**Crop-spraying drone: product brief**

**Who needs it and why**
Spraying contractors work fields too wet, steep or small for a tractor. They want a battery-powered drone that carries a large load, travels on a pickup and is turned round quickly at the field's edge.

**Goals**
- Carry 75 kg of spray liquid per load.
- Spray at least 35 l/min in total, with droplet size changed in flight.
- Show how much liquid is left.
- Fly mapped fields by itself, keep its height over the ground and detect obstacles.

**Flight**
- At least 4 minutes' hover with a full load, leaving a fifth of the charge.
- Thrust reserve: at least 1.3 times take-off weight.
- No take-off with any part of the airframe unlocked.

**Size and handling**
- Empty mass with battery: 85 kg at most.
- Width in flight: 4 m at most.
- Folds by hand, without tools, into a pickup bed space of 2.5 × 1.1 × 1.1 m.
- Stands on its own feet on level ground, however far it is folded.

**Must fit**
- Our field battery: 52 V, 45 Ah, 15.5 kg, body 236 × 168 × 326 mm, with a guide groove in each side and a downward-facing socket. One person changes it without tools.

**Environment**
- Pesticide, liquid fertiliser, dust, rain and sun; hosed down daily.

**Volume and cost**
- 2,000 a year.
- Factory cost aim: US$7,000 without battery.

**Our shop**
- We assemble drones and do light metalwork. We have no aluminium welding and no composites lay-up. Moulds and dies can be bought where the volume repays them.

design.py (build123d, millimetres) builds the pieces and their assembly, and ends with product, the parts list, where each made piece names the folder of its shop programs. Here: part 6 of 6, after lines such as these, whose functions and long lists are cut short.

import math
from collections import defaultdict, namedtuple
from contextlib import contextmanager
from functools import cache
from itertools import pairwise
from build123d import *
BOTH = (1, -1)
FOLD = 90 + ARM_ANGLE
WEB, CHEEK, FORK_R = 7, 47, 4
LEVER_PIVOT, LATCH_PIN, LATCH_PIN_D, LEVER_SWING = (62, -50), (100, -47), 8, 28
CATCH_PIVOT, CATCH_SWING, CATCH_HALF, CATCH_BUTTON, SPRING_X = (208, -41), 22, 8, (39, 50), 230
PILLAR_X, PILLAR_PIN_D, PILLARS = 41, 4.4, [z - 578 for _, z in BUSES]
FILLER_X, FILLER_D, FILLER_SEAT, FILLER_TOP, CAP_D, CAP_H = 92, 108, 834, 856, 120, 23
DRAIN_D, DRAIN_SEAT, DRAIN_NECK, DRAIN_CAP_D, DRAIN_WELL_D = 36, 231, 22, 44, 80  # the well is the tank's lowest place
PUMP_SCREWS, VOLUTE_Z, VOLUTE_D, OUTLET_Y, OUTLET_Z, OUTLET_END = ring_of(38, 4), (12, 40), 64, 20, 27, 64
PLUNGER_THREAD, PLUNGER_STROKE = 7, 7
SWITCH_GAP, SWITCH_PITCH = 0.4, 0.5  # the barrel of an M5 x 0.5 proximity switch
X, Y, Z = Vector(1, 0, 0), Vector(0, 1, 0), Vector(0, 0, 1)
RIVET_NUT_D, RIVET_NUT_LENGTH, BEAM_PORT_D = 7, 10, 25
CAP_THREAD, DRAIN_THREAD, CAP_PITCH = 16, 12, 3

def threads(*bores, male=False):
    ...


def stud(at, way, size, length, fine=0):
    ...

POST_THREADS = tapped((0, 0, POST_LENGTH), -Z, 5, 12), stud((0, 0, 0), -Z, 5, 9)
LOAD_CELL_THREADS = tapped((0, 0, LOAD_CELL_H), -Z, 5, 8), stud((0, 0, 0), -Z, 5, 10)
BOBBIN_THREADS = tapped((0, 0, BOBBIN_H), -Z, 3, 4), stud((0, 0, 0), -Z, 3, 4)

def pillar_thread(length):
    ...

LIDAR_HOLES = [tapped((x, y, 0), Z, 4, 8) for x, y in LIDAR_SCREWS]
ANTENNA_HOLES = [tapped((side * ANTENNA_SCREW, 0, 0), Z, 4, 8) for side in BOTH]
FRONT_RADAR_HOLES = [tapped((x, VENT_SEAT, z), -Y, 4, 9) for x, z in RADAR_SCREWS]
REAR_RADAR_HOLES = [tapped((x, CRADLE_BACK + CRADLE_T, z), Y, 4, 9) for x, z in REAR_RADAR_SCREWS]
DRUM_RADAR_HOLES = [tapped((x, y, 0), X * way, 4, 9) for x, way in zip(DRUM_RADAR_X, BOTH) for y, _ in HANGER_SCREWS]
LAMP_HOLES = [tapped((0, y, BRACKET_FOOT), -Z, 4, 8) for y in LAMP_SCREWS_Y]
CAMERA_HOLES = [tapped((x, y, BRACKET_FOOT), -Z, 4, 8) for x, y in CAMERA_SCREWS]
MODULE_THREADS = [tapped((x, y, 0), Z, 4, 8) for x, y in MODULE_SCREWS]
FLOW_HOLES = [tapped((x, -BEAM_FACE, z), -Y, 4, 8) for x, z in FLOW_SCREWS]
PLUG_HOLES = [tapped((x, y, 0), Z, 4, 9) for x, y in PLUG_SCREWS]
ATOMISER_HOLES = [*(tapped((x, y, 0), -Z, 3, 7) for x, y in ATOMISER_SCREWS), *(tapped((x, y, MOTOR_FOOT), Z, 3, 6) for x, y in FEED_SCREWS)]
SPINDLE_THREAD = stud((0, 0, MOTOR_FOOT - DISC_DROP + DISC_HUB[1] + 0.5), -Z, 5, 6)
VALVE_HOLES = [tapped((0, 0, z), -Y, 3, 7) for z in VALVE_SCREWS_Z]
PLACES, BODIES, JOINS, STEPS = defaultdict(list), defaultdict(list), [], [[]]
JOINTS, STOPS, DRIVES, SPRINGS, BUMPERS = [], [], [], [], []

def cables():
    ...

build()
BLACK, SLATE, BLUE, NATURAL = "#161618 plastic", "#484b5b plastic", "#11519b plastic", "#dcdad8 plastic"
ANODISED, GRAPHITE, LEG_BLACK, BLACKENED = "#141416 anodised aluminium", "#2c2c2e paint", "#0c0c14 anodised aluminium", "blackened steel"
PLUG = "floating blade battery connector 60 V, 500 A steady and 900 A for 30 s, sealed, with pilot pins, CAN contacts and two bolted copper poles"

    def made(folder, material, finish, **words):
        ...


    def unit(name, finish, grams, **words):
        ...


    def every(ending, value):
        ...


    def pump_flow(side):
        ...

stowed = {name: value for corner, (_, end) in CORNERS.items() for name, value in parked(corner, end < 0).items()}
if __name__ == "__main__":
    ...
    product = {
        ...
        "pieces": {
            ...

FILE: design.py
            "Radar hanger": made("radar_hanger", "PA6-GF30", BLACK),
            "Arm socket": made("arm_socket", "aluminium A380", GRAPHITE),
            "Hinge bush": made("hinge_bush", "phosphor bronze", "bronze"),
            "Hinge pin": made("hinge_pin", "bolt steel 23MnB4", "zinc steel"),
            "Latch lever": made("latch_lever", "aluminium 6061-T6", "#45474f anodised aluminium"),
            "Catch ring": made("catch_ring", "PA6-GF30", BLACK),
            "Safety catch": made("safety_catch", "PA6-GF30", "#e07818 plastic"),
            "Catch spring": made("catch_spring", "stainless steel 304", "stainless steel"),
            "Motor mount": made("motor_mount", "aluminium 6061-T6", ANODISED),
            "Motor base": made("motor_base", "aluminium A380", GRAPHITE),
            "Motor shaft": made("motor_shaft", "stainless steel 420", "stainless steel"),
            "Inner spacer": made("inner_spacer", "aluminium 6061-T6", "aluminium"),
            "Outer spacer": made("outer_spacer", "aluminium 6061-T6", "aluminium"),
            "Rotor bell": made("rotor_bell", "aluminium 6061-T6", ANODISED),
            "Hub plate": made("hub_plate", "aluminium 7075-T6", ANODISED),
            "Hub block": made("hub_block", "aluminium 6061-T6", ANODISED),
            "Pivot sleeve": made("pivot_sleeve", "stainless steel 303", "stainless steel"),
            "Shroud left": made("shroud_left", "ASA", SLATE),
            "Shroud right": made("shroud_right", "ASA", SLATE),
            "Controller case": made("controller_case", "aluminium A380", "#141416 paint"),
            "Controller saddle": made("controller_saddle", "aluminium A380", GRAPHITE),
            "Controller guard": made("controller_guard", "PA6-GF30", "#3c3c3e plastic"),
            "Arm sleeve": made("arm_sleeve", "PA6-GF30", "#303032 plastic"),
            "Controller board": made("controller_board", "FR4", "green"),
            "Front tray": made("front_tray", "aluminium 5052-H32", ANODISED),
            "Tray brace right": made("tray_brace_right", "aluminium 5052-H32", ANODISED),
            "Tray brace left": made("tray_brace_left", "aluminium 5052-H32", ANODISED),
            "Sensor bracket": made("sensor_bracket", "aluminium 5052-H32", ANODISED),
            "Flowmeter strap": made("flowmeter_strap", "aluminium 5052-H32", ANODISED),
            "Front cover": made("front_cover", "ASA", SLATE),
            "Nose": made("nose", "ASA", BLUE),
            "Lidar collar": made("lidar_collar", "ASA", BLUE),
            "Avionics case": made("avionics_case", "aluminium A380", GRAPHITE),
            "Flight board": made("flight_board", "FR4", "green"),
            "Inertial board": made("inertial_board", "FR4", "green"),
            "Ballast": made("ballast", "stainless steel 304", "stainless steel"),
            "Power box": made("power_box", "PA6-GF30 V0", BLACK),
            "Power lid": made("power_lid", "PA6-GF30 V0", BLACK),
            "Power board": made("power_board", "FR4", "green"),
            "Bus bar": made("bus_bar", "copper", "tin"),
            "Bus barrier": made("bus_barrier", "PC V0", BLACK),
            "Cradle right": made("cradle_right", "aluminium 5052-H32", ANODISED),
            "Cradle left": made("cradle_left", "aluminium 5052-H32", ANODISED),
            "Battery tray": made("battery_tray", "PA6-GF30", BLACK),
            "Battery guide": made("battery_guide", "acetal (POM)", BLACK),
            "Tank": made("tank", "HDPE", NATURAL),
            "Tank bearer": made("tank_bearer", "aluminium 6061-T6", ANODISED),
            "Strainer": made("strainer", "PP", BLACK),
            "Spray bracket": made("spray_bracket", "aluminium 5052-H32", ANODISED),
            "Spray case": made("spray_case", "PA6-GF30 V0", BLACK),
            "Spray lid": made("spray_lid", "PA6-GF30 V0", BLACK),
            "Spray board": made("spray_board", "FR4", "green"),
            "Pump flange": made("pump_flange", "HDPE", BLACK),
            "Pump volute": made("pump_volute", "PP-GF30", BLACK),
            "Pump can": made("pump_can", "PP-GF30", BLACK),
            "Impeller": made("impeller", "PP-GF30", BLACK),
            "Atomiser stalk": made("atomiser_stalk", "PA6-GF30", "#38383a plastic"),
            "Stalk plate": made("stalk_plate", "aluminium 7075-T6", ANODISED),
            "Stalk spacer": made("stalk_spacer", "PA6-GF30", BLACK),
            "Atomiser housing": made("atomiser_housing", "ASA", "#1566ad plastic"),
            "Feed cover": made("feed_cover", "PP-GF30", "#38383a plastic"),
            "Spray disc": made("spray_disc", "acetal (POM)", "#58585a plastic"),
            "Arm tube cw": unit("carbon fibre tube 60 x 56 x 905, drilled for a cw motor", "#1e1e20 plastic", 528, material="carbon fibre"),
            "Arm tube ccw": unit("carbon fibre tube 60 x 56 x 905, drilled for a ccw motor", "#1e1e20 plastic", 528, material="carbon fibre"),
            "Blade cw": unit("63 inch folding propeller blade, cw, 3000 rpm: carbon-epoxy laminate on a foam core, solid root with a bonded steel bush", "#232324 plastic", 310, material="carbon fibre"),
            "Blade ccw": unit("63 inch folding propeller blade, ccw, 3000 rpm: carbon-epoxy laminate on a foam core, solid root with a bonded steel bush", "#232324 plastic", 310, material="carbon fibre"),
            "Stator": unit("frameless outrunner motor 15032, 36 slots, 42 poles, 60 KV, 52 V 11 kW", "copper", 1410),
            "Magnet ring": unit("frameless outrunner motor 15032, 36 slots, 42 poles, 60 KV, 52 V 11 kW", "steel", 495),
            "Bearing outer ring": {"bought": "BEARING 6005"},
            "Bearing inner ring": {"bought": "BEARING 6005"},
            "Blade washer": unit("PTFE thrust washer 16 x 43 x 1.5", BLACK, 4, material="PTFE"),
            "Thermal pad": unit("thermal pad 72 x 40 x 2.5, 5 W/mK, 30 Shore 00", "grey rubber", 20, material="silicone"),
            "Pressure pad": unit("self-adhesive firm silicone sponge pad 60 x 38 x 26, 110 kPa at 30% squeeze", "grey rubber", 22, material="silicone"),
            "Arm switch": unit("inductive proximity switch M5 x 0.5, 12 V, 0.8 mm on aluminium", "stainless steel", 3, threads=threads(stud((0, 0, 0), Z, 5, WEB - SWITCH_GAP, SWITCH_PITCH), male=True)),
            "Load cell": unit("compression load cell 100 kg, 5 V, M5 stud and M5 hole, IP67", "stainless steel", 32, threads=threads(LOAD_CELL_THREADS[0]) + threads(LOAD_CELL_THREADS[1], male=True)),
            "Lidar": unit("360 degree lidar 12 V 8 W with Ethernet, IP67", "#9294a2 plastic", 330, threads=threads(*LIDAR_HOLES)),
            "Antenna": unit("RTK GNSS helix antenna 5 V", "#8b8e9d plastic", 50, threads=threads(*ANTENNA_HOLES)),
            "Radio antenna": unit("adhesive dipole antenna 80 x 20, 0.7 to 2.7 GHz, for 2.4 GHz and 4G", BLACK, 3),
            "Front radar": unit("79 GHz obstacle radar 12 V 5 W", "#08080a plastic", 190, threads=threads(*FRONT_RADAR_HOLES)),
            "Rear radar": unit("79 GHz rear radar 12 V 4 W", BLACK, 150, threads=threads(*REAR_RADAR_HOLES)),
            "Drum radar": unit("24 GHz terrain radar 12 V 8 W", BLACK, 380, threads=threads(*DRUM_RADAR_HOLES)),
            "Lamp": unit("four-LED flood lamp 12 V 10 W, IP67", BLACK, 70, threads=threads(*LAMP_HOLES)),
            "Lamp lens": unit("four-LED flood lamp 12 V 10 W, IP67", "white plastic", 4),
            "Camera": unit("FPV camera 12 V 2 W with Ethernet, IP67", BLACK, 70, threads=threads(*CAMERA_HOLES)),
            "Perception computer": unit("perception computer module 12 V 15 W with three Ethernet ports, IP67", ANODISED, 220, threads=threads(*MODULE_THREADS)),
            "Radio module": unit("2.4 GHz and 4G radio module with RTK receiver and Ethernet 12 V 6 W, IP67", ANODISED, 170, threads=threads(*MODULE_THREADS)),
            "Flowmeter": unit("two-channel electromagnetic flowmeter 12 V 1 W, 25 L/min a channel", BLACK, 160, threads=threads(*FLOW_HOLES)),
            "Battery": unit("lithium-ion battery pack 14S 52 V 45 Ah with CAN, protection, thermistors, fuse, pre-charge and main switch", "#5c5e66 plastic", 15500),
            "Battery plug": unit(PLUG, BLACK, 330, threads=threads(*PLUG_HOLES)),
            "Blade carrier": unit(PLUG, "tin", 55),
            "Battery latch": unit("spring index plunger M6 with rest position", "stainless steel", 7, threads=threads(stud((0, 0, 0), -Z, 6, PLUNGER_THREAD), male=True)),
            "Battery latch pin": unit("spring index plunger M6 with rest position", BLACK, 5),
            "Clip pad": unit("rubber pad 20 x 10 x 3, EPDM", "black rubber", 0.7, material="rubber EPDM"),
            "Hinge buffer": unit("rubber buffer 10 x 8, NBR, 90 Shore A", "black rubber", 0.9, material="rubber NBR"),
            "Upper lead seal": unit("split cable entry boot for 4 leads, EPDM", "black rubber", 22, material="rubber EPDM"),
            "Lower lead seal": unit("split cable entry boot for 6 leads, EPDM", "black rubber", 22, material="rubber EPDM"),
            "Cable lug": unit("tubular copper cable lug 16 mm2, M5", "tin", 7),
            "Plus pillar": unit(f"solder-in brass terminal pillar M5 x {PILLARS[0]}, 80 A", "tin", 8, material="brass C360", threads=threads(pillar_thread(PILLARS[0]))),
            "Minus pillar": unit(f"solder-in brass terminal pillar M5 x {PILLARS[1]}, 80 A", "tin", 15, material="brass C360", threads=threads(pillar_thread(PILLARS[1]))),
            "Phase connector": unit("8 mm bullet connector pair in a sealing sleeve, 200 A steady and 300 A for 30 s", BLACK, 12),
            "Blind plug": unit("blind grommet 11, EPDM", "black rubber", 0.6, material="rubber EPDM"),
            "Port grommet": unit("cable grommet 25 x 23, EPDM", "black rubber", 1, material="rubber EPDM"),
            "Saddle seal": unit("multi-hole sealing insert 27 with a 21 mm tail, for leads 2 x 8 and 4, silicone", "black rubber", 7, material="silicone"),
            "Outer box seal": unit("multi-hole sealing insert 25, for leads 2 x 8 and 3, silicone", "black rubber", 4, material="silicone"),
            "Inner box seal": unit("multi-hole sealing insert 25, for leads 2 x 8 and 4, silicone", "black rubber", 4, material="silicone"),
            "Front notch seal": unit("split cable entry strip for 7 leads, EPDM", "black rubber", 18, material="rubber EPDM"),
            "Rear notch seal": unit("split cable entry strip for 11 leads, EPDM", "black rubber", 18, material="rubber EPDM"),
            "Breather": unit("push-in membrane vent 10, IP67", BLACK, 1, material="TPE"),
            "Root grommet": unit("cable grommet 38 x 36, EPDM", "black rubber", 1, material="rubber EPDM"),
            "Lead grommet": unit("cable grommet 10 x 7, EPDM", "black rubber", 1, material="rubber EPDM"),
            "Signal grommet": unit("cable grommet 6 x 3, EPDM", "black rubber", 1, material="rubber EPDM"),
            "Post": unit("aluminium hexagon spacer M5, male and female", "aluminium", 20, threads=threads(POST_THREADS[0]) + threads(POST_THREADS[1], male=True)),
            "Board mount": unit("silicone gel vibration mount 8 x 8, 1 N/mm, M3 male and female", "grey rubber", 1.2, threads=threads(BOBBIN_THREADS[0]) + threads(BOBBIN_THREADS[1], male=True)),
            "Pump stator": unit("canned brushless pump motor 52 V 200 W with driver, IP67", BLACK, 330),
            "Pump rotor": unit("canned brushless pump motor 52 V 200 W with driver, IP67", BLACK, 70),
            "Pump pin": unit("alumina pump spindle 5 x 84 with lapped thrust collar 13", "white", 8, material="ceramic"),
            "Thrust ring": unit("carbon-graphite pump thrust ring 13 x 5.1 x 3, with a flat and three grooves", BLACK, 0.6),
            "Hose coupling": unit("push-fit hose coupling 17 to 18 with collet and O-ring, acetal", BLACK, 9, material="acetal (POM)"),
            "Atomiser stator": unit("sealed brushless motor 52 V 260 W 20000 rpm with driver, IP67", ANODISED, 170, threads=threads(*ATOMISER_HOLES)),
            "Atomiser rotor": unit("sealed brushless motor 52 V 260 W 20000 rpm with driver, IP67", "stainless steel", 50, threads=threads(SPINDLE_THREAD, male=True)),
            "Spray valve": unit("solenoid valve 52 V 4 W, normally shut, FKM seals", BLACK, 60, threads=threads(*VALVE_HOLES)),
            "Feed elbow": unit("barbed elbow 6 to 9, PP", "#58585a plastic", 2, material="PP"),
            "Filler neck": unit("spin-weld tank neck 108 x 3 with strainer seat, HDPE", NATURAL, 45, material="HDPE", threads=threads(stud((0, 0, FILLER_TOP - FILLER_SEAT), -Z, FILLER_D, CAP_THREAD), male=True)),
            "Drain neck": unit("spin-weld tank neck 36 x 3, HDPE", NATURAL, 11, material="HDPE", threads=threads(stud((0, 0, DRAIN_NECK), -Z, DRAIN_D, DRAIN_THREAD + 2), male=True)),
            "Pump filter": unit("suction filter thimble 24.6 x 71, stainless steel 316, 50 mesh in a slotted sleeve", "stainless steel", 14, material="stainless steel 316"),
            "Tank cap": unit("tank lid 108 x 3, PP", "#55565a plastic", 55, material="PP", threads=threads(stud((0, 0, 0), Z, FILLER_D, CAP_THREAD + 2))),
            "Drain cap": unit("screw cap 36 x 3, PP", NATURAL, 9, material="PP", threads=threads(stud((0, 0, 0), Z, DRAIN_D, DRAIN_THREAD + 2))),
            "Tank vent": unit("umbrella vent valve 12, 60 L/min, FKM", "black rubber", 4, material="rubber FKM"),
            "Strainer mesh": unit("filter mesh cone, 50 mesh, PP", "white plastic", 4, material="PP"),
            "Filler gasket": unit("flat gasket 99 x 108 x 2, FKM", "black rubber", 6, material="rubber FKM"),
            "Drain gasket": unit("flat gasket 24 x 36 x 2, FKM", "black rubber", 2, material="rubber FKM"),
            "O-ring 24": {"bought": "ORING 24x2", "material": "rubber FKM"},
            "O-ring 56": {"bought": "ORING 56x2", "material": "rubber FKM"},
            "Box O-ring": unit("O-ring 168 x 2, silicone, 50 Shore A", "red rubber", 2, material="silicone"),
            "Plug O-ring": unit("O-ring 115 x 2, silicone, 50 Shore A", "red rubber", 1.4, material="silicone"),
            "Spray O-ring": unit("O-ring 138 x 2, silicone, 50 Shore A", "red rubber", 1.7, material="silicone"),
            "Rivet nut": unit("flush rivet nut M5, stainless", "stainless steel", 2, threads=threads(stud((0, 0, 0), Z, 5, RIVET_NUT_LENGTH))),
            "Rotor washer": unit("heavy washer 10.5 x 30 x 6, hardened to 40 HRC", BLACKENED, 29, material="alloy steel 42CrMo4"),
            "Large washer": unit("ISO 7093 large washer 10, stainless", "stainless steel", 12),
            "Washer M10": {"bought": "ISO7089 M10", "finish": BLACKENED},
            "Insulating washer": unit("nylon washer 3.2 x 7 x 0.8", "white plastic", 0.03, material="PA6"),
            "Sealing washer": unit("bonded sealing washer 3 x 7 x 1, stainless and EPDM", "stainless steel", 0.2),
            "Lever pin": {"bought": "ISO2338 8x90", "finish": "stainless steel"},
            "Latch pin": {"bought": "ISO2338 8x28", "finish": "stainless steel"},
            "Catch pin": unit("ISO 8752 spring pin 3 x 24, stainless", "stainless steel", 0.8),
            "Ring peg": unit("ISO 8752 spring pin 4 x 6, stainless", "stainless steel", 0.4),
            "Dowel sleeve": unit("slotted spring dowel sleeve 11 x 9 x 8, stainless", "stainless steel", 1.9),
            "Clinch nut M4": {"bought": "CLINCH M4"},
            "Clinch nut M5": {"bought": "CLINCH M5"},
            "Clinch nut M6": {"bought": "CLINCH M6"},
            "Insert M4": unit("headed heat-set insert M4 x 12, knurled, stainless", "stainless steel", 2.2, threads=threads(stud((0, 0, 0), -Z, 4, VOLUTE_Z[0]))),
            "Limiter": unit("compression limiter 6 x 4.3 x 31, stainless", "stainless steel", 3.4),
            "Ear limiter": unit("flanged compression limiter 6 x 4.3 x 6, stainless", "stainless steel", 1),
            "Dome nut": {"bought": "DIN1587 M5", "finish": "stainless steel"},
            "Locknut M4": {"bought": "ISO10511 M4", "finish": "stainless steel"},
            "Locknut M5": {"bought": "ISO7040 M5", "finish": "stainless steel"},
            "Locknut M10": {"bought": "ISO7040 M10", "finish": "stainless steel"},
            "Tapping screw 2.9": {"bought": "TAPPING 2.9x9.5", "finish": "stainless steel"},
            "Tapping screw 2.9x13": {"bought": "TAPPING 2.9x13", "finish": "stainless steel"},
            "Tapping screw 3.5": {"bought": "TAPPING 3.5x13", "finish": "stainless steel"},
            "Tapping screw 4.2": {"bought": "TAPPING 4.2x13", "finish": "stainless steel"},
            "Screw M3x5": {"bought": "ISO4762 M3x5", "finish": "stainless steel"},
            "Screw M3x8": {"bought": "ISO4762 M3x8", "finish": "stainless steel"},
            "Screw M3x12": {"bought": "ISO4762 M3x12", "finish": "stainless steel"},
            "Screw M3x16": {"bought": "ISO4762 M3x16", "finish": "stainless steel"},
            "Screw M4x8": {"bought": "ISO4762 M4x8", "finish": "stainless steel"},
            "Screw M4x10": {"bought": "ISO4762 M4x10", "finish": "stainless steel"},
            "Screw M4x12": {"bought": "ISO4762 M4x12", "finish": "stainless steel"},
            "Screw M4x16": {"bought": "ISO4762 M4x16", "finish": "stainless steel"},
            "Screw M4x20": {"bought": "ISO4762 M4x20", "finish": "stainless steel"},
            "Screw M4x40": {"bought": "ISO4762 M4x40", "finish": "stainless steel"},
            "Screw M4x45": {"bought": "ISO4762 M4x45", "finish": "stainless steel"},
            "Screw M4x60": {"bought": "ISO4762 M4x60", "finish": "stainless steel"},
            "Screw M5x8": {"bought": "ISO4762 M5x8", "finish": "stainless steel"},
            "Screw M5x10": {"bought": "ISO4762 M5x10", "finish": "stainless steel"},
            "Screw M5x12": {"bought": "ISO4762 M5x12", "finish": "stainless steel"},
            "Screw M5x16": {"bought": "ISO4762 M5x16", "finish": "stainless steel"},
            "Screw M5x20": {"bought": "ISO4762 M5x20", "finish": "stainless steel"},
            "Screw M5x25": {"bought": "ISO4762 M5x25", "finish": "stainless steel"},
            "Screw M5x45": {"bought": "ISO4762 M5x45", "finish": "stainless steel"},
            "Screw M6x8": {"bought": "ISO4762 M6x8", "finish": "stainless steel"},
            "Screw M6x12": {"bought": "ISO4762 M6x12", "finish": "stainless steel"},
            "Screw M6x16": {"bought": "ISO4762 M6x16", "finish": "stainless steel"},
            "Screw M6x40": {"bought": "ISO4762 M6x40", "finish": "stainless steel"},
            "Screw M8x20": {"bought": "ISO4762 M8x20", "finish": "stainless steel"},
            "Screw M10x25": {"bought": "ISO4762 M10x25", "finish": BLACKENED},
        },
        "bodies": dict(BODIES),
        "joins": JOINS,  # every screw that goes into metal without a locknut has thread locker
        "joints": sorted(JOINTS, key=lambda j: (j["on"] != "frame", not j["on"].endswith("arm"))),
        "stops": STOPS,
        "springs": SPRINGS,
        "bends": BUMPERS,
        "drives": DRIVES,
        "tools": [{"on": "Tank-1", "at": [0, 0, 545], "payload_kg": 75}],
        "balances": True,
        # Supply rails
        #   52 V, 410 A in loaded hover, 890 A for seconds: battery (its own main switch, fuse and pre-charge) > blade plug, whose poles are bolted to the bus bars in the power box
        #     four rotor motors, 95 A each in hover and 215 A at most: bus bars > 16 mm2 pair through beam, rail and hinge > controller board > three phase wires
        #       at 0.16 N m an ampere the phases carry 142 A in hover; each controller holds them to 250 A by its shunts, and trips on a short or on heat
        #     power board, 30 A: bus bars > two pillars > four fuses
        #   52 V, 28 A, fused: power board > 7 mm lead > spray board, where each of the six outlets has its own switch, which trips at 7.5 A, and a 7 A fuse
        #     two pumps, 4 A each, with built-in drivers: spray board > one lead each (52 V, return, speed)
        #     four atomisers, 5 A each, with built-in drivers, and their valves, 80 mA each: spray board > one lead each (52 V, return, speed, the valve's switched return)
        #   12 V, 1 A, for the flight controller alone, which takes 0.25 A: power board > left trunk > flight board; rail A backs it through a diode
        #   12 V rail A, 5 A, loaded with 2.6 A: power board > right trunk > flight board > perception computer, radio module, camera and lidar, each by a fused lead (12 V, CAN)
        #   12 V rail B, 5 A, loaded with 3.2 A: by the right trunk and flight board > front radar, flowmeter, lamps and front arms' switches; from the power board > rear and terrain radars and rear arms' switches; all fused
        #   3.3 V, 0.3 A, switched down on each board: logic; gyroscopes by a flat cable and front load cells from the flight board, rear load cells from the spray board
        #   rotors' CAN, 500 kbit/s, isolated at each controller, which has an isolated 5 V converter for it: flight board > one lead to each of the four controllers (CAN, and a PWM pair to an optocoupler, which takes over if the bus fails)
        #   two more CAN buses, which reach no rotor: flight board > front accessories; flight board > left trunk > power board > battery, rear and terrain radars, spray board
        #   Ethernet: lidar and camera > perception computer > radio module; two positioning and two radio antennas > radio module, by one coaxial lead each
        # The rotors are sensorless and have no brakes. The battery's button and the remote control's stop cut the drives.
        # Each lead enters its case through a moulded seal. The boards are lacquered, the metal cases of the controllers and the flight board lie on a bead of sealant, a braided sleeve guards the leads at each hinge, and ties hold them beside each plug
        "cables": cables(),
        "order": STEPS[0],  # each cable is drawn in before the cover, mount or tube end that hides it is fitted
        "show": [
            {"move": every("rotor", 1080) | every("disc", 2160) | every("impeller", 2160), "seconds": 3, "steady": True},
            {"move": {name: 1080 + value for name, value in stowed.items() if name.endswith("rotor")}, "seconds": 0.6},
            {"move": {name: value for name, value in stowed.items() if "blade" in name} | every("catch", CATCH_SWING), "seconds": 0.7},
            {"move": every("lever", LEVER_SWING), "seconds": 0.3},
            *({"move": {f"{end} {hand} arm": FOLD}, "seconds": 0.7} for hand in ("left", "right") for end in ("front", "rear")),
        ],
        "carries": [{"on": ["Tank-1"], "newtons": 736}],
        "spec": {"grams": 66000, "volts": 52, "flows": [pump_flow(side) for side in BOTH]},
    }
